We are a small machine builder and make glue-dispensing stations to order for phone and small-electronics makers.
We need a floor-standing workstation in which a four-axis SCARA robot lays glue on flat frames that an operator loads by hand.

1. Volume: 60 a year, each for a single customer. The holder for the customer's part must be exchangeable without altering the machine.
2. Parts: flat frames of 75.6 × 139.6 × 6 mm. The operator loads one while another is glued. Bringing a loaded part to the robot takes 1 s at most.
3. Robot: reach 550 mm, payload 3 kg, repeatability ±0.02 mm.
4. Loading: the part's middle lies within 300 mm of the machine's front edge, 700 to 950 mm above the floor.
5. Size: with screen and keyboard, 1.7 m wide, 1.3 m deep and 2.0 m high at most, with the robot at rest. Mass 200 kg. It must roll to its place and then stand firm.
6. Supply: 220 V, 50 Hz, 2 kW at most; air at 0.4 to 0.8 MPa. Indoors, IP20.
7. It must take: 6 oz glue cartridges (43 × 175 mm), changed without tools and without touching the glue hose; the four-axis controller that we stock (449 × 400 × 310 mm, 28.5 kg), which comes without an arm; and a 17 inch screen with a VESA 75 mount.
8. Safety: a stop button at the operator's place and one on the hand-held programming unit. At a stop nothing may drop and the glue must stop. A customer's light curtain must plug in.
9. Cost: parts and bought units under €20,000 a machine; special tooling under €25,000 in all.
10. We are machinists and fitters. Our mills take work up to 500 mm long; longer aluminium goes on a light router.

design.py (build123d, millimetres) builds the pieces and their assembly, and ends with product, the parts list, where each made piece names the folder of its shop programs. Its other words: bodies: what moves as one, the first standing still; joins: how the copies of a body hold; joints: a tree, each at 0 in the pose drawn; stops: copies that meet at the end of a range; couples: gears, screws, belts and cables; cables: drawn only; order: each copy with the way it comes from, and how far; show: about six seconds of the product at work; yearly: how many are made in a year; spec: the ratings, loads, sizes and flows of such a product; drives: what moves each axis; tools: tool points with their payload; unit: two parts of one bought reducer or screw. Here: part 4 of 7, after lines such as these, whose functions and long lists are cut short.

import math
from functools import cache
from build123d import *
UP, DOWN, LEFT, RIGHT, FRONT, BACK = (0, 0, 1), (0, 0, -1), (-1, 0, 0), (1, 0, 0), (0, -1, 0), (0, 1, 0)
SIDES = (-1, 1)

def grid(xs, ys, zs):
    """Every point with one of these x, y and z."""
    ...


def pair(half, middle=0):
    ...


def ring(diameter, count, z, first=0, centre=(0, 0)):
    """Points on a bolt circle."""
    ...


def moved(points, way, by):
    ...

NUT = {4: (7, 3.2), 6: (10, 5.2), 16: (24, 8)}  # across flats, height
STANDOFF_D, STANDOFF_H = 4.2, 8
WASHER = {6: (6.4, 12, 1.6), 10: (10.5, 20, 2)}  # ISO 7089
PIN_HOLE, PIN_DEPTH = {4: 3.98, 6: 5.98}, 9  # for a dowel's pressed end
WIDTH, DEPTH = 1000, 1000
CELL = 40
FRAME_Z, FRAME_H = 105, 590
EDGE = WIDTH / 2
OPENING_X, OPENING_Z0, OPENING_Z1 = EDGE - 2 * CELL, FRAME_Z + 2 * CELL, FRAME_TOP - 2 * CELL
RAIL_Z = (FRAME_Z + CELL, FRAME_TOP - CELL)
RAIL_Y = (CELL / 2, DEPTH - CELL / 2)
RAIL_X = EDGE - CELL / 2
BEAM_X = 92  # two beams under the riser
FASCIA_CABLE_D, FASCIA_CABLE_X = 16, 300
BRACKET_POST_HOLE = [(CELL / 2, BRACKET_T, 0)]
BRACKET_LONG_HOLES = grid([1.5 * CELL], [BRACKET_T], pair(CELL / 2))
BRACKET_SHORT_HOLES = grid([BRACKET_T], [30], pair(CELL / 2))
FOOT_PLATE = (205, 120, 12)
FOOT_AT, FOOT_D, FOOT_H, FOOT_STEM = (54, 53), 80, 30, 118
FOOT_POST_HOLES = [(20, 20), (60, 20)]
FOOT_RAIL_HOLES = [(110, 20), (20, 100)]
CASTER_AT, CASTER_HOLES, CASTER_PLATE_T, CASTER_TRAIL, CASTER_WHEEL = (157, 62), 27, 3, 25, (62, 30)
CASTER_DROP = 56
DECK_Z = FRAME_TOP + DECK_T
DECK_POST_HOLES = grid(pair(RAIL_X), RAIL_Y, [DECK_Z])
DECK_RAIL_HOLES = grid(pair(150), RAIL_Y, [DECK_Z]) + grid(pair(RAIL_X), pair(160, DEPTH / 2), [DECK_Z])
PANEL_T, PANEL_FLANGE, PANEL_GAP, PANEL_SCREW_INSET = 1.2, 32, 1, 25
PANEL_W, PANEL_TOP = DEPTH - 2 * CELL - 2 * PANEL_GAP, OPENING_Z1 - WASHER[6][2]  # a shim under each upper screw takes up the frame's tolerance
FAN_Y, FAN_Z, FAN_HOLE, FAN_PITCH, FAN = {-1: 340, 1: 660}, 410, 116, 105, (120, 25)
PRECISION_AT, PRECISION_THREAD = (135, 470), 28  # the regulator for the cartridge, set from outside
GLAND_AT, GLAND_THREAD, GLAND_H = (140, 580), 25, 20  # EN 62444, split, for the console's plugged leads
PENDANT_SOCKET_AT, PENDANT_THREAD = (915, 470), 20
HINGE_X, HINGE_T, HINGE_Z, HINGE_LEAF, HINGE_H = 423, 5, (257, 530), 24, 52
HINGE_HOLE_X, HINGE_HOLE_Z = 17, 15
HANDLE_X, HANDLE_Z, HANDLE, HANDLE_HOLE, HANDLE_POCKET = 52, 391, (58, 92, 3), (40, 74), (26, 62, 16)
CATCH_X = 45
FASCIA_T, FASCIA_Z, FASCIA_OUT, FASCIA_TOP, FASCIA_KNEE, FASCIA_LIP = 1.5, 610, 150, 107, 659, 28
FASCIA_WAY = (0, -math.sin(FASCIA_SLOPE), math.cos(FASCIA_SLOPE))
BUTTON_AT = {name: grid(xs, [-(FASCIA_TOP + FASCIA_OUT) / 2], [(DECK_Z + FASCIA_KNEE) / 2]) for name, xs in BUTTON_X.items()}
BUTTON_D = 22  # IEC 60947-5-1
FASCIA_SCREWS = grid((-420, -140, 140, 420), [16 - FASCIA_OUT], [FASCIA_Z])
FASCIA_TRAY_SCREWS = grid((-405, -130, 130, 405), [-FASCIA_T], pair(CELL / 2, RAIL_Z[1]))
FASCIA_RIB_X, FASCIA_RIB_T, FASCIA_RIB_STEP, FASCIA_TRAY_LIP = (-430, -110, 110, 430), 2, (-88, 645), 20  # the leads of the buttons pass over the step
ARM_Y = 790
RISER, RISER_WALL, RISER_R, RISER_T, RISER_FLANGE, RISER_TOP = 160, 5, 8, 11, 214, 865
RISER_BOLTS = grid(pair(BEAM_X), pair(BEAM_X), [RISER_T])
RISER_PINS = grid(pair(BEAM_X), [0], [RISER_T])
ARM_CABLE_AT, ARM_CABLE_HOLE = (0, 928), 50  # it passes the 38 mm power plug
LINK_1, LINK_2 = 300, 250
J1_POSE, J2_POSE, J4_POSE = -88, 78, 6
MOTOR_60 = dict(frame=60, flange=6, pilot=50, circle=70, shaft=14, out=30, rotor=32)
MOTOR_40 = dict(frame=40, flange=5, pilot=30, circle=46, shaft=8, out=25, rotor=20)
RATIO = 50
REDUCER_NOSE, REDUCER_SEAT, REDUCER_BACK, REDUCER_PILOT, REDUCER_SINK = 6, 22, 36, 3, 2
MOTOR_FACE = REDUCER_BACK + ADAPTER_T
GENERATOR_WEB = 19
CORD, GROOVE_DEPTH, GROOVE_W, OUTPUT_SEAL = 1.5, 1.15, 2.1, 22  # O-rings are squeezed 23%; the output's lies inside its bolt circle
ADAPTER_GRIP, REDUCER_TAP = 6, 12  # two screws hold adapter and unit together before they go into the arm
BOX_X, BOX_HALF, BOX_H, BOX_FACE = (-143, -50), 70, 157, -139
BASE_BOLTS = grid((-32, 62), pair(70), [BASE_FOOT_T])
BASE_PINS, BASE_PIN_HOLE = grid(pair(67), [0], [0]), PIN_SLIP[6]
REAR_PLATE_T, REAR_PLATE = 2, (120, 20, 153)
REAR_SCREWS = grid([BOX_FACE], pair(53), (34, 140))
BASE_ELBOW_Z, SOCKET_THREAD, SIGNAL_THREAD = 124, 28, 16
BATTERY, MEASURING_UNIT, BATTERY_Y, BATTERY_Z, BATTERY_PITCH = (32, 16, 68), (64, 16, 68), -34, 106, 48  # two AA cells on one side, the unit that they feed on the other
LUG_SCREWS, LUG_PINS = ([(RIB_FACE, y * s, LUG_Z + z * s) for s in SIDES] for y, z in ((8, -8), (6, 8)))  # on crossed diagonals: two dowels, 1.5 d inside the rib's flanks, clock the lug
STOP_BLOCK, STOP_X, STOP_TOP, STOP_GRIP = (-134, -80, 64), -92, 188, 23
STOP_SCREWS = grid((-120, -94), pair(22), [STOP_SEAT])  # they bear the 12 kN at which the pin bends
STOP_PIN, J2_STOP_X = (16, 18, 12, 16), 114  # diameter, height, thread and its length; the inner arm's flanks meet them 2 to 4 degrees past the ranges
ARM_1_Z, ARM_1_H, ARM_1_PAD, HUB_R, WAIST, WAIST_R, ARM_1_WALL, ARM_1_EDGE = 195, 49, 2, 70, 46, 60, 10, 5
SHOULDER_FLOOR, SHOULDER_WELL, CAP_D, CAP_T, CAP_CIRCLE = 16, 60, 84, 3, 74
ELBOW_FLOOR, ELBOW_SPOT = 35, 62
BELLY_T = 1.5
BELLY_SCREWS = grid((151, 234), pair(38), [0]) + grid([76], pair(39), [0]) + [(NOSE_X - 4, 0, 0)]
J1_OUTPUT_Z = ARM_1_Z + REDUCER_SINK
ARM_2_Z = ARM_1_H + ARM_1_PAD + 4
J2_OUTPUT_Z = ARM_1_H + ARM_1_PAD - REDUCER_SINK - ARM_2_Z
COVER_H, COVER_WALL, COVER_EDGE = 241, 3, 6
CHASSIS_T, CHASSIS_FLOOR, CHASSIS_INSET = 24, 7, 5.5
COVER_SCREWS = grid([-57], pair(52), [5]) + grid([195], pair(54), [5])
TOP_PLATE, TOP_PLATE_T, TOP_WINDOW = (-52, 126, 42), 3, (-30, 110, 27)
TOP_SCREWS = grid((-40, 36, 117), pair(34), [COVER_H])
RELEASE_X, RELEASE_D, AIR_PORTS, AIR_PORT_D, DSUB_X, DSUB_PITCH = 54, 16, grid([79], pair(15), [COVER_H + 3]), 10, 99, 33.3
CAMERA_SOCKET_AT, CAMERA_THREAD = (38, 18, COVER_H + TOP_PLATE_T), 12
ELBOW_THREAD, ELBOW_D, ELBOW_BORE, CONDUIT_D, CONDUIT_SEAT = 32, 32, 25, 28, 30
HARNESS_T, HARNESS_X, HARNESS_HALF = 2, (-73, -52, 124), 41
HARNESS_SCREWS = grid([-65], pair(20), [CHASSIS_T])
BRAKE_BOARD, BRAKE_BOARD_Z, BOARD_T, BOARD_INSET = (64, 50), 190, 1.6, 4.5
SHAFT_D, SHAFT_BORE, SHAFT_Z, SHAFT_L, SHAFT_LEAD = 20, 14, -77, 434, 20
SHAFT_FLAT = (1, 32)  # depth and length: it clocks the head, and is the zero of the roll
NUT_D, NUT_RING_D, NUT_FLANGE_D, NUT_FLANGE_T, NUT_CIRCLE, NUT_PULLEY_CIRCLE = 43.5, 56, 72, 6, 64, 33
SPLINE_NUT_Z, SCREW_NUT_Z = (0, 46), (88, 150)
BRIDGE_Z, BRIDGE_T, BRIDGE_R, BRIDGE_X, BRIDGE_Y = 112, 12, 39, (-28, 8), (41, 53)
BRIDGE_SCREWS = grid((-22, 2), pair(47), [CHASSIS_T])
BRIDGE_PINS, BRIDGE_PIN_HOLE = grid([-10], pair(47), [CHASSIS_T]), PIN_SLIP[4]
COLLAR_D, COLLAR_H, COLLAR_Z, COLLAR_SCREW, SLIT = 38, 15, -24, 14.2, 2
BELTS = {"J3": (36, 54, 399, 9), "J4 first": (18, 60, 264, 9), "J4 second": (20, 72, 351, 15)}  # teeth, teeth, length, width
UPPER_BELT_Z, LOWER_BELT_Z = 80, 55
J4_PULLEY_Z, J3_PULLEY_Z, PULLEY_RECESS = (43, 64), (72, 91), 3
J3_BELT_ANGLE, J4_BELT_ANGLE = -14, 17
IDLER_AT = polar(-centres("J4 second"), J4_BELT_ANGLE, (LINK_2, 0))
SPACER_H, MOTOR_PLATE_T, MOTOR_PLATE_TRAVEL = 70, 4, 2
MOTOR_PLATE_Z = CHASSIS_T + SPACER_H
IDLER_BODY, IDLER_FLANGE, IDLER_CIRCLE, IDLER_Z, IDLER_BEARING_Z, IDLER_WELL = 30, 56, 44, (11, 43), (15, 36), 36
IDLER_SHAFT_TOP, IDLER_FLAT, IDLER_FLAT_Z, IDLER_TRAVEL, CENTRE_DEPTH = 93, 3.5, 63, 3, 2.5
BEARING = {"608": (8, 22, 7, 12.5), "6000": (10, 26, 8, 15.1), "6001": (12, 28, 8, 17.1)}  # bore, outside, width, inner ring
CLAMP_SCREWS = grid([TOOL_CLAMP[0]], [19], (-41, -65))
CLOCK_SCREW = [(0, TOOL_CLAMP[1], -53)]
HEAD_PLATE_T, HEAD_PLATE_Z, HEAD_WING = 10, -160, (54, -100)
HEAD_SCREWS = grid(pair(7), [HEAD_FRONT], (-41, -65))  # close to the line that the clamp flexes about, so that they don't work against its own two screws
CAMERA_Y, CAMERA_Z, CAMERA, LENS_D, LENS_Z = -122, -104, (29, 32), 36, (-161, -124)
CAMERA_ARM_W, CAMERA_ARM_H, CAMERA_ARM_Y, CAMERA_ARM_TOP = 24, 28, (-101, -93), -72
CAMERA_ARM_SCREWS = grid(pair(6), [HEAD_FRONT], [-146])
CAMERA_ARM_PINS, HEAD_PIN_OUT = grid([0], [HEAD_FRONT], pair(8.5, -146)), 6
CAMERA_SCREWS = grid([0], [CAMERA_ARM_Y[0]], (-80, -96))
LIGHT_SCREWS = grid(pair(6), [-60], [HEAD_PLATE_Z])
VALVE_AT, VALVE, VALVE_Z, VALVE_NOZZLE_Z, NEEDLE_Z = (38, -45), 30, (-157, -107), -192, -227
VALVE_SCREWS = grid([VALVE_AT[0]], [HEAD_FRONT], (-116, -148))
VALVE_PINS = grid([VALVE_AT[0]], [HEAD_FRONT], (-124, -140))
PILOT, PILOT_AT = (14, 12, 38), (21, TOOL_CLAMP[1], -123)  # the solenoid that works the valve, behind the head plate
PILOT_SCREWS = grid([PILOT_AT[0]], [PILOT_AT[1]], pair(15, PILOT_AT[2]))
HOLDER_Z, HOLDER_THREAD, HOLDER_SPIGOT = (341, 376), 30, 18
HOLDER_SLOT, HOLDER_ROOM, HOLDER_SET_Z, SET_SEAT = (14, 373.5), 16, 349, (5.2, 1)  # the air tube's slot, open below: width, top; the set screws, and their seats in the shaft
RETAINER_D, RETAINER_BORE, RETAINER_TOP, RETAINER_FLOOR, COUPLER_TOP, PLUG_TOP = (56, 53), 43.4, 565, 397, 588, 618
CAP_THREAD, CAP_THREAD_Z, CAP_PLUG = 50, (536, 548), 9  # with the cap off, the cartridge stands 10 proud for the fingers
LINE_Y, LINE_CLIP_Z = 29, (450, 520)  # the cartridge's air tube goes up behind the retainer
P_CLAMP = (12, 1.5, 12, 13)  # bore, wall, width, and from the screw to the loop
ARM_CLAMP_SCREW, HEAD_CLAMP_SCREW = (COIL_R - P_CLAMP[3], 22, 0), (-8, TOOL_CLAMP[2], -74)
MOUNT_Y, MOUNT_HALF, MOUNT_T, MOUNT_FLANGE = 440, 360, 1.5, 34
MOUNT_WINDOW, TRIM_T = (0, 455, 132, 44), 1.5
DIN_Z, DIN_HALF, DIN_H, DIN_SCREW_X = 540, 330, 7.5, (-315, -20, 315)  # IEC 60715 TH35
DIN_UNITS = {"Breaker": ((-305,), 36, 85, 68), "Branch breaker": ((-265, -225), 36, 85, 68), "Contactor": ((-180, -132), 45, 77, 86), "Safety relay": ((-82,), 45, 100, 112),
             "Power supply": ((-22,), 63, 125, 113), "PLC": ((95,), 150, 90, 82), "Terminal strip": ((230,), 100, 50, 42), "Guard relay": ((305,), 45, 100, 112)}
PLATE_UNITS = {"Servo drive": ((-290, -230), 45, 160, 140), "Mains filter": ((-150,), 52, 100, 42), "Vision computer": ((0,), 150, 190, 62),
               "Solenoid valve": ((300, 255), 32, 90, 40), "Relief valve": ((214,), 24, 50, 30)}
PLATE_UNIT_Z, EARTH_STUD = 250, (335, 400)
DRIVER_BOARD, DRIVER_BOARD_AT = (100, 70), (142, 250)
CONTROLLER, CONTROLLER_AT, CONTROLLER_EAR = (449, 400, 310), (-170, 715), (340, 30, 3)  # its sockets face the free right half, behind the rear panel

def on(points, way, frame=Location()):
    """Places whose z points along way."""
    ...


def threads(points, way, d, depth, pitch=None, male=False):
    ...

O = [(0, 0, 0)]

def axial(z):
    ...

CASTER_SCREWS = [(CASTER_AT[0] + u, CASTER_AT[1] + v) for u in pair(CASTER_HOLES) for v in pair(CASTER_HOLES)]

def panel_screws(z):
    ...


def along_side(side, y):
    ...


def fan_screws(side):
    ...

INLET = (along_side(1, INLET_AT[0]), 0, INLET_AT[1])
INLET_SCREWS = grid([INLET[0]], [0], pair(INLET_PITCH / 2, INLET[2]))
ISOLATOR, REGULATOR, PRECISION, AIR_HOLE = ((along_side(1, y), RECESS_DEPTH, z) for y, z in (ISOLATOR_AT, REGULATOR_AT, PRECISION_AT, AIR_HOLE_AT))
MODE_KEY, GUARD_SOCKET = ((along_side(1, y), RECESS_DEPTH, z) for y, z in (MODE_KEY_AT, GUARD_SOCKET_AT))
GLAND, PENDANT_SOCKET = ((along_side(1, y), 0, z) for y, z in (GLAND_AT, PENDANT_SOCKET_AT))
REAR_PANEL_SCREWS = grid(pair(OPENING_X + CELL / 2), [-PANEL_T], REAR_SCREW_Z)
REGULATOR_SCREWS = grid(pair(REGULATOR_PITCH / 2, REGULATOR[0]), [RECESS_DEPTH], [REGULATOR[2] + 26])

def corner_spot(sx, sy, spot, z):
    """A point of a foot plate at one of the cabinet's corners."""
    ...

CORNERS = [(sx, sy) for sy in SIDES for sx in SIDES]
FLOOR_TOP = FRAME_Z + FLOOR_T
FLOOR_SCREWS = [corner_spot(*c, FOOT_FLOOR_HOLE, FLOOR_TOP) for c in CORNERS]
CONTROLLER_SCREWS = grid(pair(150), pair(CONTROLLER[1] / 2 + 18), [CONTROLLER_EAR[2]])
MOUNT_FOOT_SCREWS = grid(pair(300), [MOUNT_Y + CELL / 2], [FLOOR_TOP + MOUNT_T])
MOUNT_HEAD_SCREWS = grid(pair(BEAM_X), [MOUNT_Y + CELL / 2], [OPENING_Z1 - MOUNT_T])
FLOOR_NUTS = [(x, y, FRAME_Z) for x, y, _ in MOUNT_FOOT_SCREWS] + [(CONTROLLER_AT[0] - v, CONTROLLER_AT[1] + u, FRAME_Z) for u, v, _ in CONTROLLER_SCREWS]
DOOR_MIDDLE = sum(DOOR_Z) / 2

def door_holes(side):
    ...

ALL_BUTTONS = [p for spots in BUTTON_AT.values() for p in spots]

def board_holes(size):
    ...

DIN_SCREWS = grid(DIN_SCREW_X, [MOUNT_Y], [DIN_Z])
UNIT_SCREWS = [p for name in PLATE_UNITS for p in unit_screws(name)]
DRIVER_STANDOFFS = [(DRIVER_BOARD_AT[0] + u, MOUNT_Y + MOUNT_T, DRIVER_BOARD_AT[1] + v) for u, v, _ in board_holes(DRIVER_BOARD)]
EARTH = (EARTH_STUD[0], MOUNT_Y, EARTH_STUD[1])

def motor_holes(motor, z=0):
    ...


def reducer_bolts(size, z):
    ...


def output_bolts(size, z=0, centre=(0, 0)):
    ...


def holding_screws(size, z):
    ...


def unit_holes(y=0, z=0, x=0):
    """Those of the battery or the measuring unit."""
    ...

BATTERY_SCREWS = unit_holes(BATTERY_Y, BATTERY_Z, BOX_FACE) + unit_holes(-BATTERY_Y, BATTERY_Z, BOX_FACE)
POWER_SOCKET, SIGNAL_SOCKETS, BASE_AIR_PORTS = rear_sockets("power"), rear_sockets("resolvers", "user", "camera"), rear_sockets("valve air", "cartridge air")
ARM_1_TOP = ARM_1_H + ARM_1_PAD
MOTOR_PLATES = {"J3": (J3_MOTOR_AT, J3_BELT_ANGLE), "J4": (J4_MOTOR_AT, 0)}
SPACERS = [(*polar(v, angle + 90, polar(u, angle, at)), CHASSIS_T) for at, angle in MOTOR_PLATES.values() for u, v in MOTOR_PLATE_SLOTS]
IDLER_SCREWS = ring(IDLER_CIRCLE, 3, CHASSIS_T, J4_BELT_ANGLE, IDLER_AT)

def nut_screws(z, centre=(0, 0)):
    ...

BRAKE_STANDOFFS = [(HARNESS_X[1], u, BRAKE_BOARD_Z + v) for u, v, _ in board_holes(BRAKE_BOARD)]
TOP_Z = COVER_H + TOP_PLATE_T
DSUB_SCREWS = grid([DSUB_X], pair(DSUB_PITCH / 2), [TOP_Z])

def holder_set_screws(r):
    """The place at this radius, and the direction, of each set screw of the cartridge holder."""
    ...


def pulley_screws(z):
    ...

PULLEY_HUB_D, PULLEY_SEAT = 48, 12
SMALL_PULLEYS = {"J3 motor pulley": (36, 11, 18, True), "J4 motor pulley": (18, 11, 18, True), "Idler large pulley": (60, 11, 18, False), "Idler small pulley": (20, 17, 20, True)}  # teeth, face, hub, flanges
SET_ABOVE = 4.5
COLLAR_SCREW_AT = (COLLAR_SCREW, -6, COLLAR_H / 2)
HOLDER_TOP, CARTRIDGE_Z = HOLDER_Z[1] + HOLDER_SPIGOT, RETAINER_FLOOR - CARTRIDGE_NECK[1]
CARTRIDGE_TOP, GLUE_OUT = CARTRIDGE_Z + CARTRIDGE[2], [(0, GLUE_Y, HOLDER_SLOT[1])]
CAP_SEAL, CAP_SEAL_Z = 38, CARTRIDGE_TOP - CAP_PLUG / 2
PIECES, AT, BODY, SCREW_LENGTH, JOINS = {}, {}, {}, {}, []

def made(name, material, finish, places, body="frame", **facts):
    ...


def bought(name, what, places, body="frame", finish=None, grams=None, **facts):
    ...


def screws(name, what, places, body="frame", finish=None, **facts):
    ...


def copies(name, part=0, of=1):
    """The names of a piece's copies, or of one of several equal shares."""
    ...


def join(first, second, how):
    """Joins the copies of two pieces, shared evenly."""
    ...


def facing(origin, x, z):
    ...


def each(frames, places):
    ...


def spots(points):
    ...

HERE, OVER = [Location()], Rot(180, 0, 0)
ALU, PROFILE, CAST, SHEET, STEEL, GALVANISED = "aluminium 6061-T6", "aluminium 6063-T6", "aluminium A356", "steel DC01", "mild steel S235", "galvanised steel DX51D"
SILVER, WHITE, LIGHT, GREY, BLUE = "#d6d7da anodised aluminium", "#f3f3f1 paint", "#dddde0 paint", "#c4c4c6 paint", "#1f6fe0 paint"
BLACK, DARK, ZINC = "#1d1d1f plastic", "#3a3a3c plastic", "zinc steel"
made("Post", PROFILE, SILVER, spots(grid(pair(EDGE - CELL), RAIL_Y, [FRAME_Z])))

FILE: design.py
CROSS = [facing((-OPENING_X, y, z), DOWN, RIGHT) for z in RAIL_Z for y in reversed(RAIL_Y)]
made("Cross rail", PROFILE, SILVER, CROSS[:3])
made("Fascia rail", PROFILE, SILVER, CROSS[3:])
made("Side rail", PROFILE, SILVER, [facing(p, UP, BACK) for z in RAIL_Z for p in grid(pair(RAIL_X), [CELL], [z])] + [facing(p, UP, BACK) for p in grid(pair(BEAM_X), [CELL], RAIL_Z[1:])])
CORNER_BRACKETS = [facing((sx * (EDGE - CELL), DEPTH / 2 + sy * (DEPTH / 2 - CELL), z), (-sx, 0, 0), (0, 0, sx * sy)) for z in RAIL_Z for sx, sy in CORNERS]
BEAM_BRACKETS = [facing((sx * (BEAM_X + CELL / 2), DEPTH / 2 + sy * (DEPTH / 2 - CELL), RAIL_Z[1]), (sx, 0, 0), (0, 0, -sx * sy)) for sx, sy in CORNERS]
made("Corner bracket", STEEL, ZINC, CORNER_BRACKETS + BEAM_BRACKETS)
RAIL_HOLES = on(BRACKET_LONG_HOLES, BACK) + on(BRACKET_SHORT_HOLES, RIGHT)
screws("Lower frame screw, thread lock", "ISO7380 M8x16", each(CORNER_BRACKETS[:4], on(BRACKET_POST_HOLE, BACK) + RAIL_HOLES))
screws("Upper frame screw, thread lock", "ISO7380 M8x16", each(CORNER_BRACKETS[4:], on(BRACKET_POST_HOLE, BACK) + RAIL_HOLES) + each(BEAM_BRACKETS, RAIL_HOLES))

UNDER = FRAME_Z - FOOT_PLATE[2]
made("Foot plate", ALU, "#2c2c2e anodised aluminium", [facing(corner_spot(sx, sy, (0, 0), (FRAME_Z + UNDER) / 2), (-sx, 0, 0), (0, 0, sx * sy)) for sx, sy in CORNERS])
screws("Post foot screw", "ISO7380 M8x30", on([corner_spot(*c, s, UNDER) for c in CORNERS for s in FOOT_POST_HOLES], DOWN))
screws("Rail foot screw", "ISO7380 M8x22", on([corner_spot(*c, s, UNDER) for c in CORNERS for s in FOOT_RAIL_HOLES], DOWN))
FOOT_UNIT = "levelling foot 80 mm with anti-slip rubber pad, M16 stem"
bought("Levelling foot", FOOT_UNIT, spots(corner_spot(*c, FOOT_AT, 0) for c in CORNERS), finish="#28282a plastic", grams=260,
       threads=threads(axial(FOOT_STEM), UP, 16, FOOT_STEM - FOOT_H, male=True))
bought("Foot pad", FOOT_UNIT, AT["Levelling foot"], finish="black rubber", grams=17, material="rubber NBR")
bought("Foot lock nut", "ISO4035 M16", spots(corner_spot(*c, FOOT_AT, UNDER - NUT[16][1]) for c in CORNERS))
CASTERS = [Pos(*corner_spot(sx, sy, CASTER_AT, UNDER)) * Rot(0, 0, 180 * ((sx, sy) != (-1, -1))) for sx, sy in CORNERS]
bought("Caster fork", "swivel caster 62 mm", CASTERS, finish="blackened steel", grams=270)
bought("Caster wheel", "swivel caster 62 mm", each(CASTERS, on([(0, CASTER_TRAIL, -CASTER_DROP)], RIGHT)), finish=DARK, grams=90)
screws("Caster screw, thread lock", "ISO7380 M6x12", on([corner_spot(*c, s, UNDER - CASTER_PLATE_T) for c in CORNERS for s in CASTER_SCREWS], DOWN))
made("Floor", GALVANISED, ZINC, HERE)
bought("Floor clinch nut", "CLINCH M6", on(FLOOR_NUTS, DOWN))
join("Floor clinch nut", "Floor", "press")
screws("Floor screw, thread lock", "ISO7380 M6x12", on(FLOOR_SCREWS, UP))
made("Deck", ALU, "#6c6c6e anodised aluminium", HERE)
bought("Deck sleeve", "rubber cable sleeve 50 x 12", [Pos(*ARM_CABLE_AT, DECK_Z)], finish="black rubber", grams=5, material="rubber NBR")
bought("Rail sleeve", "rubber cable sleeve 16 x 42", on([(FASCIA_CABLE_X, -FASCIA_T, RAIL_Z[1])], FRONT), finish="black rubber", grams=4, material="rubber NBR")
join("Deck sleeve", "Deck", "press")
join("Rail sleeve", "Fascia rail", "press")
screws("Deck post screw", "ISO10642 M8x30", on(DECK_POST_HOLES, UP), finish=ZINC)
screws("Deck rail screw", "ISO10642 M8x22", on(DECK_RAIL_HOLES, UP), finish=ZINC)

# ---- Panels
WALL = {s: Pos(s * EDGE, DEPTH / 2) * Rot(0, 0, 90 * s) for s in SIDES}
REAR = Pos(0, DEPTH) * Rot(0, 0, 180)
made("Left panel", SHEET, LIGHT, [WALL[-1]])
made("Right panel", SHEET, LIGHT, [WALL[1]])
made("Rear panel", SHEET, LIGHT, [REAR])
made("Recess", SHEET, LIGHT, [WALL[1]])
join("Recess", "Right panel", "weld")  # spot welds
screws("Panel foot screw, thread lock", "ISO7380 M6x12", each(WALL.values(), on(panel_screws(OPENING_Z0 + PANEL_T), UP)))
screws("Panel head screw, thread lock", "ISO7380 M6x12", each(WALL.values(), on(panel_screws(PANEL_TOP - PANEL_T), DOWN)))
bought("Panel shim", "ISO7089 M6", each(WALL.values(), spots(panel_screws(PANEL_TOP))))
screws("Rear panel screw, thread lock", "ISO7380 M6x12", on(REAR_PANEL_SCREWS, FRONT, REAR), finish=ZINC)
# The left fan blows in and the right one out.
bought("Fan", "fan 120 mm 24 V 4 W with guard", [WALL[s] * Pos(along_side(s, FAN_Y[s]), PANEL_T, FAN_Z) for s in SIDES], finish="#111112 plastic", grams=190,
       threads=threads(grid(pair(FAN_PITCH / 2), [0], pair(FAN_PITCH / 2)), FRONT, 4, FAN[1]))
screws("Fan screw, thread lock", "ISO7380 M4x10", [at for s in SIDES for at in on(fan_screws(s), FRONT, WALL[s])], finish=ZINC)
bought("Mains inlet", "mains inlet IEC 60320 C20 250 V 16 A with fuse", [WALL[1] * Pos(*INLET)], finish=DARK, grams=60)
bought("Hose grommet", "rubber grommet for a 12 mm hole", on([AIR_HOLE], FRONT, WALL[1]), finish="black rubber", grams=1, material="rubber NBR")
bought("Filter regulator", "air filter regulator G1/4 with shut-off and gauge, 0.8 MPa", [WALL[1] * Pos(*REGULATOR)], finish="#8a8c90 paint", grams=300)
screws("Side tapping screw", "TAPPING 4.2x9.5", on(moved(INLET_SCREWS, FRONT, 3) + moved(REGULATOR_SCREWS, FRONT, 2), FRONT, WALL[1]))


def barrel(d):
    return threads(O, UP, d, 12, 1, male=True)


def lock_nuts(name, d, pitch, flats, places, plate, body="frame"):
    grams = round(0.0085 * 4 * (0.866 * flats ** 2 - math.pi * d ** 2 / 4))  # brass, 4 high
    bought(name, f"lock nut M{d}x{pitch}", each(places, on(axial(-plate), DOWN)), body, "nickel", grams, threads=threads(O, DOWN, d, 4, pitch))


bought("Cable gland", "split cable gland M25x1.5 for plugged leads, with cord grip", on([GLAND], FRONT, WALL[1]), finish="#c9c9c9 plastic", grams=16, threads=threads(O, UP, GLAND_THREAD, 12, 1.5, male=True))
lock_nuts("Gland nut", GLAND_THREAD, 1.5, 30, AT["Cable gland"], PANEL_T)
bought("Pendant socket", "keyed circular socket M20, 19 poles, on an extension lead", on([PENDANT_SOCKET], FRONT, WALL[1]), finish="#c9c9c9 plastic", grams=40, threads=barrel(PENDANT_THREAD))
lock_nuts("Pendant socket nut", PENDANT_THREAD, 1, 24, AT["Pendant socket"], PANEL_T)
bought("Air regulator", "precision air regulator 0.8 MPa with pressure switch and a gauge in its knob, panel mount", on(moved([PRECISION], BACK, PANEL_T), BACK, WALL[1]), finish=DARK, grams=200,
       threads=barrel(PRECISION_THREAD))
lock_nuts("Regulator nut", PRECISION_THREAD, 1, 32, AT["Air regulator"], PANEL_T)
ISOLATOR_PLACE = [WALL[1] * facing(ISOLATOR, UP, FRONT)]
bought("Isolator", "main isolator switch 250 V 20 A, two poles", ISOLATOR_PLACE, finish="#c9b23a plastic", grams=110, threads=barrel(BUTTON_D))
bought("Isolator knob", "main isolator switch 250 V 20 A, two poles", ISOLATOR_PLACE, finish="#b3171d plastic", grams=25)
lock_nuts("Isolator nut", BUTTON_D, 1, 27, ISOLATOR_PLACE, PANEL_T)
MODE_UNIT, MODE_PLACE = "key switch 22 mm 24 V, auto and teach, key free in both, six positively opening contacts", [WALL[1] * facing(MODE_KEY, UP, FRONT)]
bought("Mode switch", MODE_UNIT, MODE_PLACE, finish=BLACK, grams=60, threads=barrel(BUTTON_D))
bought("Mode key", MODE_UNIT, MODE_PLACE, finish="nickel", grams=18)
lock_nuts("Mode switch nut", BUTTON_D, 1, 27, MODE_PLACE, PANEL_T)
GUARD_UNIT, GUARD_PLACE = "keyed circular socket M16, 8 poles, with a screw-on bridging plug", on([GUARD_SOCKET], FRONT, WALL[1])
bought("Guard socket", GUARD_UNIT, GUARD_PLACE, finish="nickel", grams=20, threads=barrel(SIGNAL_THREAD))
bought("Guard plug", GUARD_UNIT, GUARD_PLACE, finish=DARK, grams=15)
lock_nuts("Guard socket nut", SIGNAL_THREAD, 1, 19, GUARD_PLACE, PANEL_T)

# ---- Doors
DOORS, DOOR_FACE = ["left door", "right door"], facing((0, 0, DOOR_MIDDLE), LEFT, BACK)
made("Left door", SHEET, LIGHT, [DOOR_FACE], DOORS[0])
made("Right door", SHEET, LIGHT, [DOOR_FACE], DOORS[1])
HINGES = [Pos(s * HINGE_X, -HINGE_T, z) * Rot(0, 90 - 90 * s, 0) for s in SIDES for z in HINGE_Z]
bought("Frame leaf", "butt hinge 48 x 52 for 40 profile", HINGES, finish=SILVER, grams=35)
bought("Door leaf", "butt hinge 48 x 52 for 40 profile", HINGES, DOORS, SILVER, 30)
screws("Hinge post screw", "ISO10642 M6x16", each(HINGES, on(grid([HINGE_HOLE_X], [0], pair(HINGE_HOLE_Z)), FRONT)))
screws("Hinge door screw", "ISO10642 M5x10", each(HINGES, on(grid([-HINGE_HOLE_X], [0], pair(HINGE_HOLE_Z)), FRONT)), DOORS)
bought("Door clinch nut", "CLINCH M5", on(moved(door_holes(1) + door_holes(-1), UP, PANEL_T), UP, DOOR_FACE), DOORS)
bought("Door handle", "flush pull 58 x 92, snap-in", [Pos(s * HANDLE_X, 0, HANDLE_Z) * Rot(0, 90 - 90 * s, 0) for s in SIDES], DOORS, "#cfcfd2 plastic", 28, material="ABS")
for k, door in enumerate(("Left door-1", "Right door-1")):
    JOINS += [[nut, door, "press"] for nut in copies("Door clinch nut", k, 2)] + [[f"Door handle-{k + 1}", door, "snap"]]
bought("Door catch", "magnetic door catch 40 N", spots(grid(pair(CATCH_X), RAIL_Y[:1], [OPENING_Z0])), finish=BLACK, grams=25)
screws("Catch screw", "ISO7380 M6x12", each(AT["Door catch"], on(axial(3), UP)))

# ---- Fascia
made("Fascia", SHEET, BLUE, HERE)
made("Fascia end", SHEET, BLUE, [Pos(-EDGE, 0), Pos(EDGE - FASCIA_T, 0)])
join("Fascia end", "Fascia", "weld")  # TIG, ground flush
made("Fascia tray", SHEET, BLUE, HERE)
made("Fascia rib", SHEET, BLUE, spots(grid(FASCIA_RIB_X, [0], [0])))
join("Fascia rib", "Fascia tray", "weld")  # MIG stitches
bought("Tray clinch nut", "CLINCH M4", on(moved(FASCIA_SCREWS, UP, 2 * FASCIA_T), UP))
join("Tray clinch nut", "Fascia tray", "press")
screws("Fascia tray screw, thread lock", "ISO7380 M6x12", on(FASCIA_TRAY_SCREWS, FRONT))
screws("Fascia screw, thread lock", "ISO7380 M4x8", on(FASCIA_SCREWS, DOWN))
BUTTONS = {name: on(points, FASCIA_WAY) for name, points in BUTTON_AT.items()}
PUSH, STOP = "push button 22 mm 24 V, {}", "emergency stop button 22 mm, two break contacts"
bought("Red button", PUSH.format("red"), BUTTONS["Red button"], finish=BLACK, grams=35, threads=barrel(BUTTON_D))
bought("Red cap", PUSH.format("red"), BUTTONS["Red button"], finish="#c01c20 plastic", grams=3)
bought("Green button", PUSH.format("green"), BUTTONS["Green button"], finish=BLACK, grams=35, threads=barrel(BUTTON_D))
bought("Green cap", PUSH.format("green"), BUTTONS["Green button"], finish="#7fd23c plastic", grams=3)
bought("Blue button", PUSH.format("blue"), BUTTONS["Blue button"], finish=BLACK, grams=35, threads=barrel(BUTTON_D))
bought("Blue cap", PUSH.format("blue"), BUTTONS["Blue button"], finish="#1f66d0 plastic", grams=3)
bought("Stop button", STOP, BUTTONS["Stop button"], finish="#d9731a plastic", grams=50, threads=barrel(BUTTON_D))
bought("Stop cap", STOP, BUTTONS["Stop button"], finish="#c01c20 plastic", grams=8)
lock_nuts("Button nut", BUTTON_D, 1, 27, on(ALL_BUTTONS, FASCIA_WAY), FASCIA_T)

# ---- Switchgear
made("Mounting plate", GALVANISED, ZINC, HERE)
screws("Mount head screw, thread lock", "ISO7380 M6x12", on(MOUNT_HEAD_SCREWS, DOWN))
screws("Mount foot screw, thread lock", "ISO7380 M6x12", on(MOUNT_FOOT_SCREWS, UP))
screws("Earth stud", "ISO7380 M6x16", on(moved([EARTH], BACK, MOUNT_T), BACK))
bought("Edge trim", "rubber edge trim for 1.5 mm sheet", [Pos(MOUNT_WINDOW[0], MOUNT_Y, MOUNT_WINDOW[1])], finish="black rubber", grams=4, material="rubber EPDM")
bought("DIN rail", "DIN rail TH35-7.5", [Pos(0, MOUNT_Y, DIN_Z)], finish=ZINC, grams=220)
ON_RAIL = {name: spots(grid(unit[0], [MOUNT_Y - DIN_H], [DIN_Z])) for name, unit in DIN_UNITS.items()}
ON_PLATE = {name: spots(grid(unit[0], [MOUNT_Y], [PLATE_UNIT_Z])) for name, unit in PLATE_UNITS.items()}
bought("Breaker", "circuit breaker 230 V C16, two poles, with rail clip", ON_RAIL["Breaker"], finish="#e4e4e0 plastic", grams=240)
bought("Branch breaker", "circuit breaker 230 V C6, two poles, with rail clip", ON_RAIL["Branch breaker"], finish="#e4e4e0 plastic", grams=240)
bought("Contactor", "contactor 230 V 12 A, coil 24 V, with rail clip", ON_RAIL["Contactor"], finish="#77797c plastic", grams=350)
RELAY = "safety relay 24 V, two channels, {} reset, four instant and four delayed (0.5 s) safety contacts and a signal contact, with rail clip"
bought("Safety relay", RELAY.format("manual"), ON_RAIL["Safety relay"], finish="#e6c21e plastic", grams=350)
bought("Guard relay", RELAY.format("automatic or manual"), ON_RAIL["Guard relay"], finish="#e6c21e plastic", grams=350)
bought("Power supply", "power supply 230 V to 24 V 240 W, with rail clip", ON_RAIL["Power supply"], finish="#b5b7ba paint", grams=1000)
bought("PLC", "PLC 24 V, 24 inputs, 16 outputs, two pulse axes, with rail clip", ON_RAIL["PLC"], finish="#4a4d52 plastic", grams=650)
bought("Terminal strip", "terminal strip 2.5 mm2, 20 ways, the 24 V ways fused, with rail clip", ON_RAIL["Terminal strip"], finish="#9a9c98 plastic", grams=160)
for unit in DIN_UNITS:
    join(unit, "DIN rail", "clamp")  # by its sprung clip
bought("Servo drive", "servo drive 230 V 200 W 6 A peak with quick-stop input, safe torque off, and a dynamic brake that closes without power", ON_PLATE["Servo drive"], finish=DARK, grams=800)
bought("Mains filter", "mains filter 250 V 16 A", ON_PLATE["Mains filter"], finish="tin", grams=300)
bought("Vision computer", "fanless vision computer 24 V 45 W with a PoE camera port", ON_PLATE["Vision computer"], finish="#2e3034 paint", grams=1600)
bought("Solenoid valve", "solenoid dump valve 3/2 24 V 2.5 W, vents without power, with two outlets", ON_PLATE["Solenoid valve"], finish=SILVER, grams=150)
bought("Relief valve", "air safety relief valve G1/8 on a mounting block, sealed at 0.65 MPa", ON_PLATE["Relief valve"], finish="brass", grams=90)
screws("Switchgear screw", "TAPPING 4.2x9.5", on(moved(DIN_SCREWS, FRONT, 1) + moved(UNIT_SCREWS, FRONT, 2), FRONT))
DRIVER = facing((DRIVER_BOARD_AT[0], MOUNT_Y + MOUNT_T - STANDOFF_H, DRIVER_BOARD_AT[1]), RIGHT, FRONT)
made("Driver board", "FR4", "green", [DRIVER])
bought("Driver standoff", "STANDOFF M3x8", on(DRIVER_STANDOFFS, FRONT))
join("Driver standoff", "Mounting plate", "press")
screws("Driver board screw", "ISO4762 M3x8", on(moved(board_holes(DRIVER_BOARD), UP, BOARD_T), UP, DRIVER))
CABINET = Pos(*CONTROLLER_AT, FLOOR_TOP) * Rot(0, 0, 90)
bought("Arm controller", "four-axis robot controller 230 V 1300 W with drives, contactors and safety board", [CABINET], finish="#55575b paint", grams=28500)
screws("Controller screw, thread lock", "ISO7380 M6x12", on(CONTROLLER_SCREWS, UP, CABINET))

# ---- Riser
RISER_FOOT, BASE = Pos(0, ARM_Y, DECK_Z), Pos(0, ARM_Y, RISER_TOP)
made("Riser flange", STEEL, GREY, [RISER_FOOT])
made("Riser tube", STEEL, GREY, [RISER_FOOT * Pos(0, 0, RISER_T)])
made("Riser top", STEEL, GREY, [BASE])
join("Riser flange", "Riser tube", "weld")  # MIG
join("Riser top", "Riser tube", "weld")
screws("Riser bolt", "ISO4762 M8x35", on(RISER_BOLTS, UP, RISER_FOOT), finish=ZINC)
bought("Riser pin", "ISO2338 6x20", on(moved(RISER_PINS, DOWN, 20), UP, RISER_FOOT))
join("Riser pin", "Deck", "press")
bought("Base pin", "ISO2338 6x16", on(moved(BASE_PINS, DOWN, PIN_DEPTH), UP, BASE))
join("Base pin", "Riser top", "press")

# ---- Base and shoulder. Every screw of the arm, the head and the shuttles goes in with medium thread lock.
ARM_1 = BASE * Pos(0, 0, ARM_1_Z) * Rot(0, 0, J1_POSE)
ARM_2 = ARM_1 * Pos(LINK_1, 0, ARM_2_Z) * Rot(0, 0, J2_POSE)
AXIS = ARM_2 * Pos(LINK_2, 0)
HEAD = AXIS * Rot(0, 0, J4_POSE)
UNIT_1, UNIT_2 = BASE * Pos(0, 0, J1_OUTPUT_Z) * OVER, ARM_2 * Pos(0, 0, J2_OUTPUT_Z)
OUTPUT_1, OUTPUT_2 = ARM_1 * Pos(0, 0, REDUCER_SINK) * OVER, ARM_1 * Pos(LINK_1, 0, ARM_1_TOP - REDUCER_SINK)
MOTOR_1, MOTOR_2 = (unit * Pos(0, 0, MOTOR_FACE) * OVER for unit in (UNIT_1, UNIT_2))
GEAR_1, GEAR_2 = (f"strain wave reducer unit size {size}, {RATIO}:1, with crossed roller bearing" for size in (25, 20))
SERVO_1, SERVO_2 = "AC servo motor 400 W 1.27 N m, 60 mm, with resolver and lip seal", "AC servo motor 200 W 0.64 N m, 60 mm, with resolver and lip seal"
SHAFT_THREAD = threads(axial(MOTOR_60["out"]), UP, 5, 14)


def seal(frame, z):
    return [frame * Pos(0, 0, z)]


made("Base", CAST, WHITE, [BASE])
bought("Base washer", "ISO7089 M10", on(BASE_BOLTS, UP, BASE), finish=ZINC)
screws("Base bolt", "ISO4762 M10x30", on(moved(BASE_BOLTS, UP, WASHER[10][2]), UP, BASE), finish=ZINC)
made("Shoulder adapter", ALU, SILVER, [UNIT_1 * Pos(0, 0, REDUCER_BACK)])
bought("J1 circular spline", GEAR_1, [UNIT_1], finish="steel", grams=830, threads=threads(holding_screws(25, REDUCER_BACK), UP, 4, REDUCER_TAP))
bought("J1 flexspline", GEAR_1, [OUTPUT_1], "inner arm", "steel", 450, threads=threads(output_bolts(25), DOWN, 8, 14))
bought("J1 wave generator", GEAR_1, [UNIT_1], "J1 rotor", "steel", 220)
bought("J1 motor", SERVO_1, [MOTOR_1 * Rot(0, 0, -90)], finish="#26272a paint", grams=1000)
bought("J1 rotor", SERVO_1, [MOTOR_1], "J1 rotor", "steel", 380, threads=SHAFT_THREAD)
screws("J1 motor screw", "ISO4762 M4x12", on(motor_holes(MOTOR_60, -MOTOR_60["flange"]), DOWN, MOTOR_1))
screws("J1 generator screw, thread lock", "ISO4762 M5x12", on(axial(GENERATOR_WEB), DOWN, UNIT_1), "J1 rotor")
screws("J1 reducer screw", "ISO4762 M5x35", on(reducer_bolts(25, REDUCER_SEAT), DOWN, UNIT_1))
screws("J1 adapter screw", "ISO4762 M4x16", on(holding_screws(25, REDUCER_BACK + ADAPTER_GRIP), UP, UNIT_1))
screws("J1 output screw", "ISO4762 M8x25", on(output_bolts(25, SHOULDER_FLOOR), UP, ARM_1), "inner arm")
bought("Motor O-ring", "ORING 50x1.5", seal(MOTOR_1, GROOVE_DEPTH / 2) + seal(MOTOR_2, GROOVE_DEPTH / 2), ["frame", "outer arm"], material="rubber NBR")
bought("J1 adapter O-ring", "ORING 67x1.5", seal(UNIT_1, REDUCER_BACK + GROOVE_DEPTH / 2), material="rubber NBR")
bought("Output O-ring", "ORING 22x1.5", seal(OUTPUT_1, GROOVE_DEPTH / 2) + seal(OUTPUT_2, GROOVE_DEPTH / 2), "inner arm", material="rubber NBR")
made("Rear plate", SHEET, WHITE, [BASE])
REAR_FACE = BOX_FACE - REAR_PLATE_T
screws("Rear plate screw, thread lock", "ISO7380 M4x10", on(moved(REAR_SCREWS, LEFT, REAR_PLATE_T), LEFT, BASE), finish=ZINC)
bought("Backup battery", "lithium primary battery pack 7.2 V 2.6 Ah with fuse, blocking diode and holder", [BASE * Pos(BOX_FACE, BATTERY_Y, BATTERY_Z)], finish="#3558a8 plastic", grams=45,
       threads=threads(unit_holes(), LEFT, 3, 8))
bought("Measuring unit", "the controller's resolver measuring unit 24 V 3 W, four channels, with battery-backed turn counters and a serial link", [BASE * Pos(BOX_FACE, -BATTERY_Y, BATTERY_Z)],
       finish=DARK, grams=80, threads=threads(unit_holes(), LEFT, 3, 8))
screws("Battery screw", "ISO4762 M3x8", on(moved(BATTERY_SCREWS, LEFT, REAR_PLATE_T), LEFT, BASE), finish=ZINC)
bought("Base socket", "keyed circular power connector M28, 19 poles with leading earth, 600 V 13 A", on(POWER_SOCKET, LEFT, BASE), finish="#e6e6e6 paint", grams=70,
       threads=barrel(SOCKET_THREAD))
lock_nuts("Socket nut", SOCKET_THREAD, 1, 32, AT["Base socket"], REAR_PLATE_T)
bought("Signal socket", "shielded circular connector M16, 8 poles, each with its own key", on(SIGNAL_SOCKETS, LEFT, BASE), finish="nickel", grams=20, threads=barrel(SIGNAL_THREAD))
lock_nuts("Signal socket nut", SIGNAL_THREAD, 1, 19, AT["Signal socket"], REAR_PLATE_T)
AIR_COUPLING = "bulkhead air coupling M10x1 for 4 mm tube"
bought("Base air port", AIR_COUPLING, on(BASE_AIR_PORTS, LEFT, BASE), finish="#ececec plastic", grams=8, threads=barrel(AIR_PORT_D))
lock_nuts("Base air port nut", AIR_PORT_D, 1, 13, AT["Base air port"], REAR_PLATE_T)
ELBOW_THREADS = threads(O, UP, ELBOW_THREAD, 12, 1.5, male=True)
bought("Base elbow", "swivel conduit elbow M32, long", [BASE * facing((REAR_FACE, 0, BASE_ELBOW_Z), UP, LEFT)], finish="#ececec plastic", grams=80, threads=ELBOW_THREADS)
lock_nuts("Base elbow nut", ELBOW_THREAD, 1.5, 36, AT["Base elbow"], REAR_PLATE_T)
made("Calibration lug", ALU, SILVER, [BASE])
screws("Lug screw", "ISO4762 M4x16", on(moved(LUG_SCREWS, RIGHT, 10), RIGHT, BASE), finish=ZINC)
bought("Lug pin", "ISO2338 4x16", on(moved(LUG_PINS, LEFT, PIN_DEPTH), RIGHT, BASE))
join("Lug pin", "Base", "press")
made("Stop block", ALU, SILVER, [BASE])
screws("Stop block screw", "ISO4762 M8x35", on(moved(STOP_SCREWS, UP, STOP_GRIP), UP, BASE), finish=ZINC)
bought("Stop pin", "steel stop pin 16 x 18, class 10.9, with a urethane cover and an M12 stud", [BASE * Pos(STOP_X, 0, STOP_TOP), *on([(J2_STOP_X, 0, 0)], DOWN, ARM_2)],
       ["frame", "outer arm"], BLACK, 36, threads=threads(O, UP, *STOP_PIN[2:], male=True))

# ---- Inner arm and elbow
made("Inner arm", CAST, WHITE, [ARM_1], "inner arm")
made("Shoulder cap", "aluminium 5052-H32", WHITE, [ARM_1 * Pos(0, 0, ARM_1_TOP)], "inner arm")
screws("Shoulder cap screw", "ISO10642 M3x8", on(ring(CAP_CIRCLE, 3, ARM_1_TOP, 60), UP, ARM_1), "inner arm", finish=ZINC)
made("Belly plate", SHEET, WHITE, [ARM_1], "inner arm")
screws("Belly screw, thread lock", "ISO7380 M3x8", on(moved(BELLY_SCREWS, DOWN, BELLY_T), DOWN, ARM_1), "inner arm", finish=ZINC)
made("Chassis", CAST, WHITE, [ARM_2], "outer arm")
made("Elbow adapter", ALU, SILVER, [UNIT_2 * Pos(0, 0, REDUCER_BACK)], "outer arm")
bought("J2 circular spline", GEAR_2, [UNIT_2], "outer arm", "steel", 560, threads=threads(holding_screws(20, REDUCER_BACK), UP, 4, REDUCER_TAP))
bought("J2 flexspline", GEAR_2, [OUTPUT_2], "inner arm", "steel", 290, threads=threads(output_bolts(20), DOWN, 6, 14))
bought("J2 wave generator", GEAR_2, [UNIT_2], "J2 rotor", "steel", 130)
bought("J2 motor", SERVO_2, [MOTOR_2 * Rot(0, 0, 90)], "outer arm", "#26272a paint", 720)
bought("J2 rotor", SERVO_2, [MOTOR_2], "J2 rotor", "steel", 260, threads=SHAFT_THREAD)
screws("J2 motor screw", "ISO4762 M4x12", on(motor_holes(MOTOR_60, -MOTOR_60["flange"]), DOWN, MOTOR_2), "outer arm")
screws("J2 generator screw, thread lock", "ISO4762 M5x12", on(axial(GENERATOR_WEB), DOWN, UNIT_2), "J2 rotor")
screws("J2 reducer screw", "ISO4762 M5x40", on(reducer_bolts(20, MOTOR_FACE), UP, UNIT_2), "outer arm")
screws("J2 adapter screw", "ISO4762 M4x16", on(holding_screws(20, REDUCER_BACK + ADAPTER_GRIP), UP, UNIT_2), "outer arm")
screws("J2 output screw", "ISO4762 M6x25", on(output_bolts(20, ELBOW_FLOOR, (LINK_1, 0)), DOWN, ARM_1), "inner arm")
bought("J2 adapter O-ring", "ORING 56x1.5", seal(UNIT_2, REDUCER_BACK + GROOVE_DEPTH / 2), "outer arm", material="rubber NBR")

# ---- Lift and roll
SCREW_UNIT, SPLINE_UNIT = "rotary ball screw 20 x 20 on a hollow spline shaft, with angular contact support bearing", "rotary ball spline nut 20 with angular contact support bearing"
bought("Spline shaft", SCREW_UNIT, [HEAD * Pos(0, 0, SHAFT_Z)], "shaft", "chrome", 540)
bought("Screw nut", SCREW_UNIT, [HEAD], "screw nut", "steel", 470, threads=threads(pulley_screws(SCREW_NUT_Z[0]), DOWN, 4, 10))
bought("Screw nut ring", SCREW_UNIT, [AXIS * Pos(0, 0, BRIDGE_Z)], "outer arm", "steel", 210)
bought("Spline nut", SPLINE_UNIT, [HEAD], "spline nut", "steel", 390, threads=threads(pulley_screws(SPLINE_NUT_Z[1]), UP, 4, 10))
bought("Spline nut ring", SPLINE_UNIT, [AXIS * Pos(0, 0, CHASSIS_T)], "outer arm", "steel", 210)
screws("Spline ring screw", "ISO4762 M4x14", on(nut_screws(CHASSIS_T + NUT_FLANGE_T), UP, AXIS), "outer arm")
screws("Screw ring screw", "ISO4762 M4x14", on(nut_screws(BRIDGE_Z + NUT_FLANGE_T), UP, AXIS), "outer arm")
made("Nut bridge", ALU, SILVER, [AXIS], "outer arm")
screws("Bridge screw", "ISO4762 M5x25", on(moved(BRIDGE_SCREWS, DOWN, CHASSIS_T - 6), DOWN, AXIS), "outer arm")
bought("Bridge pin", "ISO2338 4x16", on(moved(BRIDGE_PINS, DOWN, PIN_DEPTH), UP, AXIS), "outer arm")
join("Bridge pin", "Chassis", "press")
made("Roll pulley", ALU, SILVER, [HEAD * Pos(0, 0, J4_PULLEY_Z[0])], "spline nut")
made("Lift pulley", ALU, SILVER, [HEAD * Pos(0, 0, J3_PULLEY_Z[1]) * OVER], "screw nut")
screws("Roll pulley screw, thread lock", "ISO4762 M4x16", each(AT["Roll pulley"], on(pulley_screws(PULLEY_SEAT), UP)), "spline nut")
screws("Lift pulley screw, thread lock", "ISO4762 M4x16", each(AT["Lift pulley"], on(pulley_screws(PULLEY_SEAT), UP)), "screw nut")
DRIVE_3, DRIVE_4 = (ARM_2 * Pos(*at) * Rot(0, 0, angle) for at, angle in MOTOR_PLATES.values())
IDLER = ARM_2 * Pos(*IDLER_AT) * Rot(0, 0, J4_BELT_ANGLE)
MOTOR_3, MOTOR_4 = (drive * Pos(0, 0, MOTOR_PLATE_Z + MOTOR_PLATE_T) * OVER for drive in (DRIVE_3, DRIVE_4))
SERVO_3 = "AC servo motor 100 W 0.32 N m, 40 mm, with resolver and 24 V brake 0.35 N m"  # the shaft stays up only if both nuts are braked
bought("Motor spacer", "hexagon spacer M5 x 70, male and female", on(SPACERS, UP, ARM_2), "outer arm", ZINC, 46,
       threads=threads(O, UP, 5, 9, male=True) + threads(axial(SPACER_H), UP, 5, 12))
made("Motor plate", STEEL, ZINC, each((DRIVE_3, DRIVE_4), [Pos(0, 0, MOTOR_PLATE_Z)]), "outer arm")
screws("Motor plate screw, thread lock", "ISO4762 M5x12", on(moved(SPACERS, UP, SPACER_H + MOTOR_PLATE_T), UP, ARM_2), "outer arm")
bought("J3 motor", SERVO_3, [MOTOR_3 * Rot(0, 0, 180)], "outer arm", "#26272a paint", 560)
bought("J3 rotor", SERVO_3, [MOTOR_3], "J3 rotor", "steel", 110)
bought("J4 motor", SERVO_3, [MOTOR_4], "outer arm", "#26272a paint", 560)
bought("J4 rotor", SERVO_3, [MOTOR_4], "J4 rotor", "steel", 110)
screws("Small motor screw", "ISO4762 M4x10", each((MOTOR_3, MOTOR_4), on(motor_holes(MOTOR_40, -MOTOR_40["flange"]), DOWN)), "outer arm")
made("Idler housing", ALU, SILVER, [IDLER], "outer arm")
made("Idler shaft", "steel C45", "steel", [IDLER], "idler")
screws("Idler screw", "ISO4762 M4x14", on(moved(IDLER_SCREWS, UP, 6), UP, ARM_2), "outer arm")
IDLER_BEARINGS = each([IDLER], spots(grid([0], [0], IDLER_BEARING_Z)))
bought("Idler inner ring", "BEARING 608", IDLER_BEARINGS, "idler")
bought("Idler outer ring", "BEARING 608", IDLER_BEARINGS, "outer arm")
join("Idler inner ring", "Idler shaft", "press")
JOINS.append(["Idler outer ring-1", "Idler housing-1", "press"])
bought("Idler spacer", "steel bearing spacer 8 x 11 x 14", [IDLER * Pos(0, 0, IDLER_BEARING_Z[0] + BEARING["608"][2])], "idler", "steel", 5)


def small_pulley(name, frame, z, body, grams, extra=""):
    teeth, face, hub, _ = SMALL_PULLEYS[name]
    bought(name, f"timing pulley HTD 3M, {teeth} teeth, bore 8{extra}", [frame * Pos(0, 0, z)], body, SILVER, grams, threads=threads([(hub / 2, 0, face / 2 + SET_ABOVE)], RIGHT, 4, hub / 2 - 4))


small_pulley("J3 motor pulley", DRIVE_3, UPPER_BELT_Z, "J3 rotor", 32)
small_pulley("J4 motor pulley", DRIVE_4, UPPER_BELT_Z, "J4 rotor", 10)
small_pulley("Idler large pulley", IDLER, UPPER_BELT_Z, "idler", 72, ", ordered with three 6.5 mm holes through its web")
small_pulley("Idler small pulley", IDLER, LOWER_BELT_Z, "idler", 16)

screws("Pulley set screw, thread lock", "ISO4026 M4x5", [at for name, (_, face, _, _) in SMALL_PULLEYS.items() for at in each(AT[name], on([(IDLER_FLAT + 5, 0, face / 2 + SET_ABOVE)], RIGHT))],
       ["J3 rotor", "J4 rotor", "idler", "idler"])
BELT = {name: f"toothed belt HTD 3M, 3 mm pitch, {length} x {wide}" for name, (_, _, length, wide) in BELTS.items()}
bought("Lift belt", BELT["J3"], [DRIVE_3 * Pos(0, 0, UPPER_BELT_Z)], "outer arm", "black rubber", 10, material="rubber CR")
bought("First roll belt", BELT["J4 first"], [DRIVE_4 * Pos(0, 0, UPPER_BELT_Z)], "outer arm", "black rubber", 7, material="rubber CR")
bought("Second roll belt", BELT["J4 second"], [IDLER * Pos(0, 0, LOWER_BELT_Z)], "outer arm", "black rubber", 14, material="rubber CR")
made("Stop collar", "stainless steel 303", "stainless steel", [HEAD * Pos(0, 0, COLLAR_Z) * Rot(0, 0, 60)], "shaft")
screws("Collar screw", "ISO4762 M4x12", each(AT["Stop collar"], on([COLLAR_SCREW_AT], FRONT)), "shaft", finish=ZINC)
join("Stop collar", "Spline shaft", "clamp")
bought("Lower buffer", "rubber washer 19.5 x 32 x 3", [HEAD * Pos(0, 0, COLLAR_Z + COLLAR_H)], "shaft", "black rubber", 2, material="rubber NBR")
bought("Upper buffer", "rubber buffer ring 21 x 36 x 15", [HEAD * Pos(0, 0, SCREW_NUT_Z[1])], "screw nut", "black rubber", 12, material="rubber NBR")
join("Lower buffer", "Stop collar", "glue")
join("Upper buffer", "Screw nut", "glue")

# ---- Cover and harness
made("Harness bracket", SHEET, ZINC, [ARM_2], "outer arm")
screws("Harness screw, thread lock", "ISO4762 M5x12", on(moved(HARNESS_SCREWS, UP, HARNESS_T), UP, ARM_2), "outer arm")
bought("Harness clinch nut", "CLINCH M4", on(moved(TOP_SCREWS, DOWN, COVER_WALL + HARNESS_T), DOWN, ARM_2), "outer arm")
bought("Brake standoff", "STANDOFF M3x8", on(BRAKE_STANDOFFS, RIGHT, ARM_2), "outer arm")
join("Harness clinch nut", "Harness bracket", "press")
join("Brake standoff", "Harness bracket", "press")
BRAKE = ARM_2 * facing((HARNESS_X[1] + STANDOFF_H, 0, BRAKE_BOARD_Z), BACK, RIGHT)
made("Brake board", "FR4", "green", [BRAKE], "outer arm")
screws("Brake board screw", "ISO4762 M3x8", on(moved(board_holes(BRAKE_BOARD), UP, BOARD_T), UP, BRAKE), "outer arm")
made("Arm cover", "PA12", WHITE, [ARM_2], "outer arm")
bought("Cover insert", "INSERT M4x8", on([(x, y, CHASSIS_T) for x, y, _ in COVER_SCREWS], DOWN, ARM_2), "outer arm")
join("Cover insert", "Arm cover", "press")  # knurled and melted in
screws("Cover screw", "ISO4762 M4x25", on(COVER_SCREWS, DOWN, ARM_2), "outer arm")
made("Top plate", "aluminium 5052-H32", WHITE, [ARM_2], "outer arm")
screws("Top plate screw", "ISO4762 M4x12", on(moved(TOP_SCREWS, UP, TOP_PLATE_T), UP, ARM_2), "outer arm", finish=ZINC)
bought("Top elbow", "swivel conduit elbow M32", [ARM_2 * facing((0, 0, TOP_Z), LEFT, UP)], "outer arm", "#f1f1f1 plastic", 85, threads=ELBOW_THREADS)
lock_nuts("Top elbow nut", ELBOW_THREAD, 1.5, 36, AT["Top elbow"], TOP_PLATE_T, "outer arm")
bought("Lead grip", "slit multi-hole cord grip insert M32", [ARM_2 * Pos(0, 0, TOP_Z)], "outer arm", "black rubber", 5, material="rubber NBR")
join("Lead grip", "Top elbow", "press")
RELEASE = [ARM_2 * Pos(RELEASE_X, 0, TOP_Z)]
bought("Brake release button", "push button 16 mm 24 V 1 A, two make contacts", RELEASE, "outer arm", "#ececec plastic", 12, threads=barrel(RELEASE_D))
bought("Brake release cap", "push button 16 mm 24 V 1 A, two make contacts", RELEASE, "outer arm", "#ececec plastic", 2)
lock_nuts("Release nut", RELEASE_D, 1, 19, RELEASE, TOP_PLATE_T, "outer arm")
bought("Air port", AIR_COUPLING, on(AIR_PORTS, UP, ARM_2), "outer arm", "#ececec plastic", 8, threads=barrel(AIR_PORT_D))
lock_nuts("Air port nut", AIR_PORT_D, 1, 13, AT["Air port"], TOP_PLATE_T, "outer arm")
bought("User connector", "D-sub socket, 15 pins", [ARM_2 * Pos(DSUB_X, 0, TOP_Z)], "outer arm", "tin", 9)
bought("User connector screw", "female screw lock M3 for a D-sub", on(moved(DSUB_SCREWS, UP, 1), UP, ARM_2), "outer arm", "nickel", 1, threads=threads(O, UP, 3, 6, male=True))
bought("Camera socket", "Ethernet bulkhead socket M12x1, X-coded", on([CAMERA_SOCKET_AT], UP, ARM_2), "outer arm", "nickel", 12, threads=barrel(CAMERA_THREAD))
lock_nuts("Camera socket nut", CAMERA_THREAD, 1, 14, AT["Camera socket"], TOP_PLATE_T, "outer arm")

# ---- Head and cartridge
VALVE_UNIT, VALVE_PLACE = "dispensing valve with suck-back, air-driven, 0.8 MPa", [HEAD * Pos(*VALVE_AT)]
made("Tool clamp", ALU, SILVER, [HEAD], "shaft")
screws("Tool clamp screw", "ISO4762 M5x20", on(moved(CLAMP_SCREWS, LEFT, 6), RIGHT, HEAD), "shaft", finish=ZINC)
join("Tool clamp", "Spline shaft", "clamp")
screws("Clocking screw, thread lock", "ISO4026 M5x10", on(moved(CLOCK_SCREW, BACK, SHAFT_FLAT[0]), FRONT, HEAD), "shaft")
made("Head plate", ALU, SILVER, [HEAD], "shaft")
screws("Head plate screw", "ISO10642 M4x16", on(HEAD_SCREWS, FRONT, HEAD), "shaft", finish=ZINC)
bought("Head pin", "ISO2338 4x16", on(moved(CAMERA_ARM_PINS + VALVE_PINS, BACK, HEAD_PLATE_T), FRONT, HEAD), "shaft")
join("Head pin", "Head plate", "press")
made("Camera arm", ALU, SILVER, [HEAD], "shaft")
screws("Camera arm screw", "ISO4762 M4x16", on(moved(CAMERA_ARM_SCREWS, BACK, HEAD_PLATE_T), BACK, HEAD), "shaft")
bought("Camera", "machine vision camera 29 mm, C-mount, Gigabit Ethernet with PoE, 48 V 3 W", [HEAD], "shaft", "#e3e3e6 paint", 85,
       threads=threads(CAMERA_SCREWS, BACK, 3, 8) + threads([(0, CAMERA_Y, LENS_Z[1])], DOWN, 25.4, 6, 0.794))
screws("Camera screw", "ISO4762 M3x14", on(moved(CAMERA_SCREWS, BACK, CAMERA_ARM_Y[1] - CAMERA_ARM_Y[0]), BACK, HEAD), "shaft")
bought("Lens", "C-mount lens 16 mm", [HEAD * Pos(0, CAMERA_Y)], "shaft", "#141416 paint", 70, threads=threads(axial(LENS_Z[1]), DOWN, 25.4, 4, 0.794, male=True))
bought("Ring light", "LED ring light 150 mm 24 V 12 W", [HEAD * Pos(0, CAMERA_Y, HEAD_PLATE_Z)], "shaft", SILVER, 330,
       threads=threads([(x, y - CAMERA_Y, 0) for x, y, _ in LIGHT_SCREWS], UP, 4, 10))
screws("Ring light screw", "ISO4762 M4x35", on(moved(LIGHT_SCREWS, UP, CAMERA_ARM_H), UP, HEAD), "shaft", finish=ZINC)
bought("Valve cylinder", VALVE_UNIT, VALVE_PLACE, "shaft", "#1f52c4 anodised aluminium", 130, threads=threads([(0, VALVE / 2, z) for _, _, z in VALVE_SCREWS], BACK, 4, 8))
bought("Valve chamber", VALVE_UNIT, VALVE_PLACE, "shaft", "stainless steel", 70)
screws("Valve screw", "ISO4762 M4x16", on(moved(VALVE_SCREWS, BACK, HEAD_PLATE_T), BACK, HEAD), "shaft")
bought("Pilot solenoid", "solenoid valve 3/2 24 V 2.5 W, 5 ms, with a loop-through plug", [HEAD], "shaft", SILVER, 30)
screws("Pilot screw", "ISO4762 M3x20", on(moved(PILOT_SCREWS, BACK, PILOT[1]), BACK, HEAD), "shaft")
bought("Needle", "dispensing needle 16 gauge, Luer lock", VALVE_PLACE, "shaft", "stainless steel", 2)
join("Needle", "Valve chamber", "press")  # a 6% cone that a quarter turn of its thread draws home
made("Cartridge holder", ALU, SILVER, [HEAD], "shaft", threads=threads(axial(HOLDER_TOP), UP, HOLDER_THREAD, HOLDER_SPIGOT - 3, 1.5, male=True))
bought("Glue fitting", "stainless push-in fitting M5 for 5 mm tube, 1 MPa, with its sealing ring", on(GLUE_OUT, DOWN, HEAD), "shaft", "stainless steel", 3, threads=threads(O, UP, 5, 4, male=True))
bought("Neck O-ring", "ORING 19x1.5", seal(HEAD, HOLDER_TOP - GROOVE_W / 2), "shaft", material="rubber FKM")
screws("Holder set screw, thread lock", "ISO4026 M5x8", [place for at, way in holder_set_screws(SHAFT_D / 2 - SET_SEAT[1] + 8) for place in on(at, way, HEAD)], "shaft")
bought("Retainer", "retainer for a 6 oz cartridge, 0.7 MPa", [HEAD], "shaft", WHITE, 190,
       threads=threads(axial(HOLDER_Z[1]), DOWN, HOLDER_THREAD, HOLDER_SPIGOT, 1.5) + threads(axial(CAP_THREAD_Z[1]), UP, CAP_THREAD, CAP_THREAD_Z[1] - CAP_THREAD_Z[0], 1.5, male=True))
bought("Line clip", "self-adhesive cable clip", each([HEAD], spots(grid([0], [0], LINE_CLIP_Z))), "shaft", "#ececec plastic", 2, material="PA6")
join("Line clip", "Retainer", "glue")
bought("Coil clamp", "rubber-lined P-clamp 12 mm, DIN 3016", [AXIS * facing(ARM_CLAMP_SCREW, BACK, DOWN), HEAD * facing(HEAD_CLAMP_SCREW, RIGHT, BACK)], ["outer arm", "shaft"], ZINC, 7)
screws("Coil clamp screw, thread lock", "ISO7380 M4x10", each(AT["Coil clamp"], spots(axial(2 * P_CLAMP[1]))), ["outer arm", "shaft"], finish=ZINC)
bought("Cartridge", "glue cartridge 6 oz (177 ml), 43 x 175, full", [HEAD], "shaft", "#f0efe6 plastic", 220)
bought("Retainer cap", "pressure cap for a 6 oz cartridge retainer", [HEAD], "shaft", WHITE, 55,
       threads=threads(axial(CAP_THREAD_Z[0]), DOWN, CAP_THREAD, CARTRIDGE_TOP - CAP_THREAD_Z[0], 1.5) + threads(axial(RETAINER_TOP), UP, 10, 12, 1))
bought("Cap O-ring", "ORING 38x1.5", seal(HEAD, CAP_SEAL_Z), "shaft", material="rubber FKM")
bought("Air coupler", "rotary air coupling M10x1 with plug", [HEAD], "shaft", "#2a63c8 plastic", 18, threads=threads(axial(RETAINER_TOP), UP, 10, 8, 1, male=True))
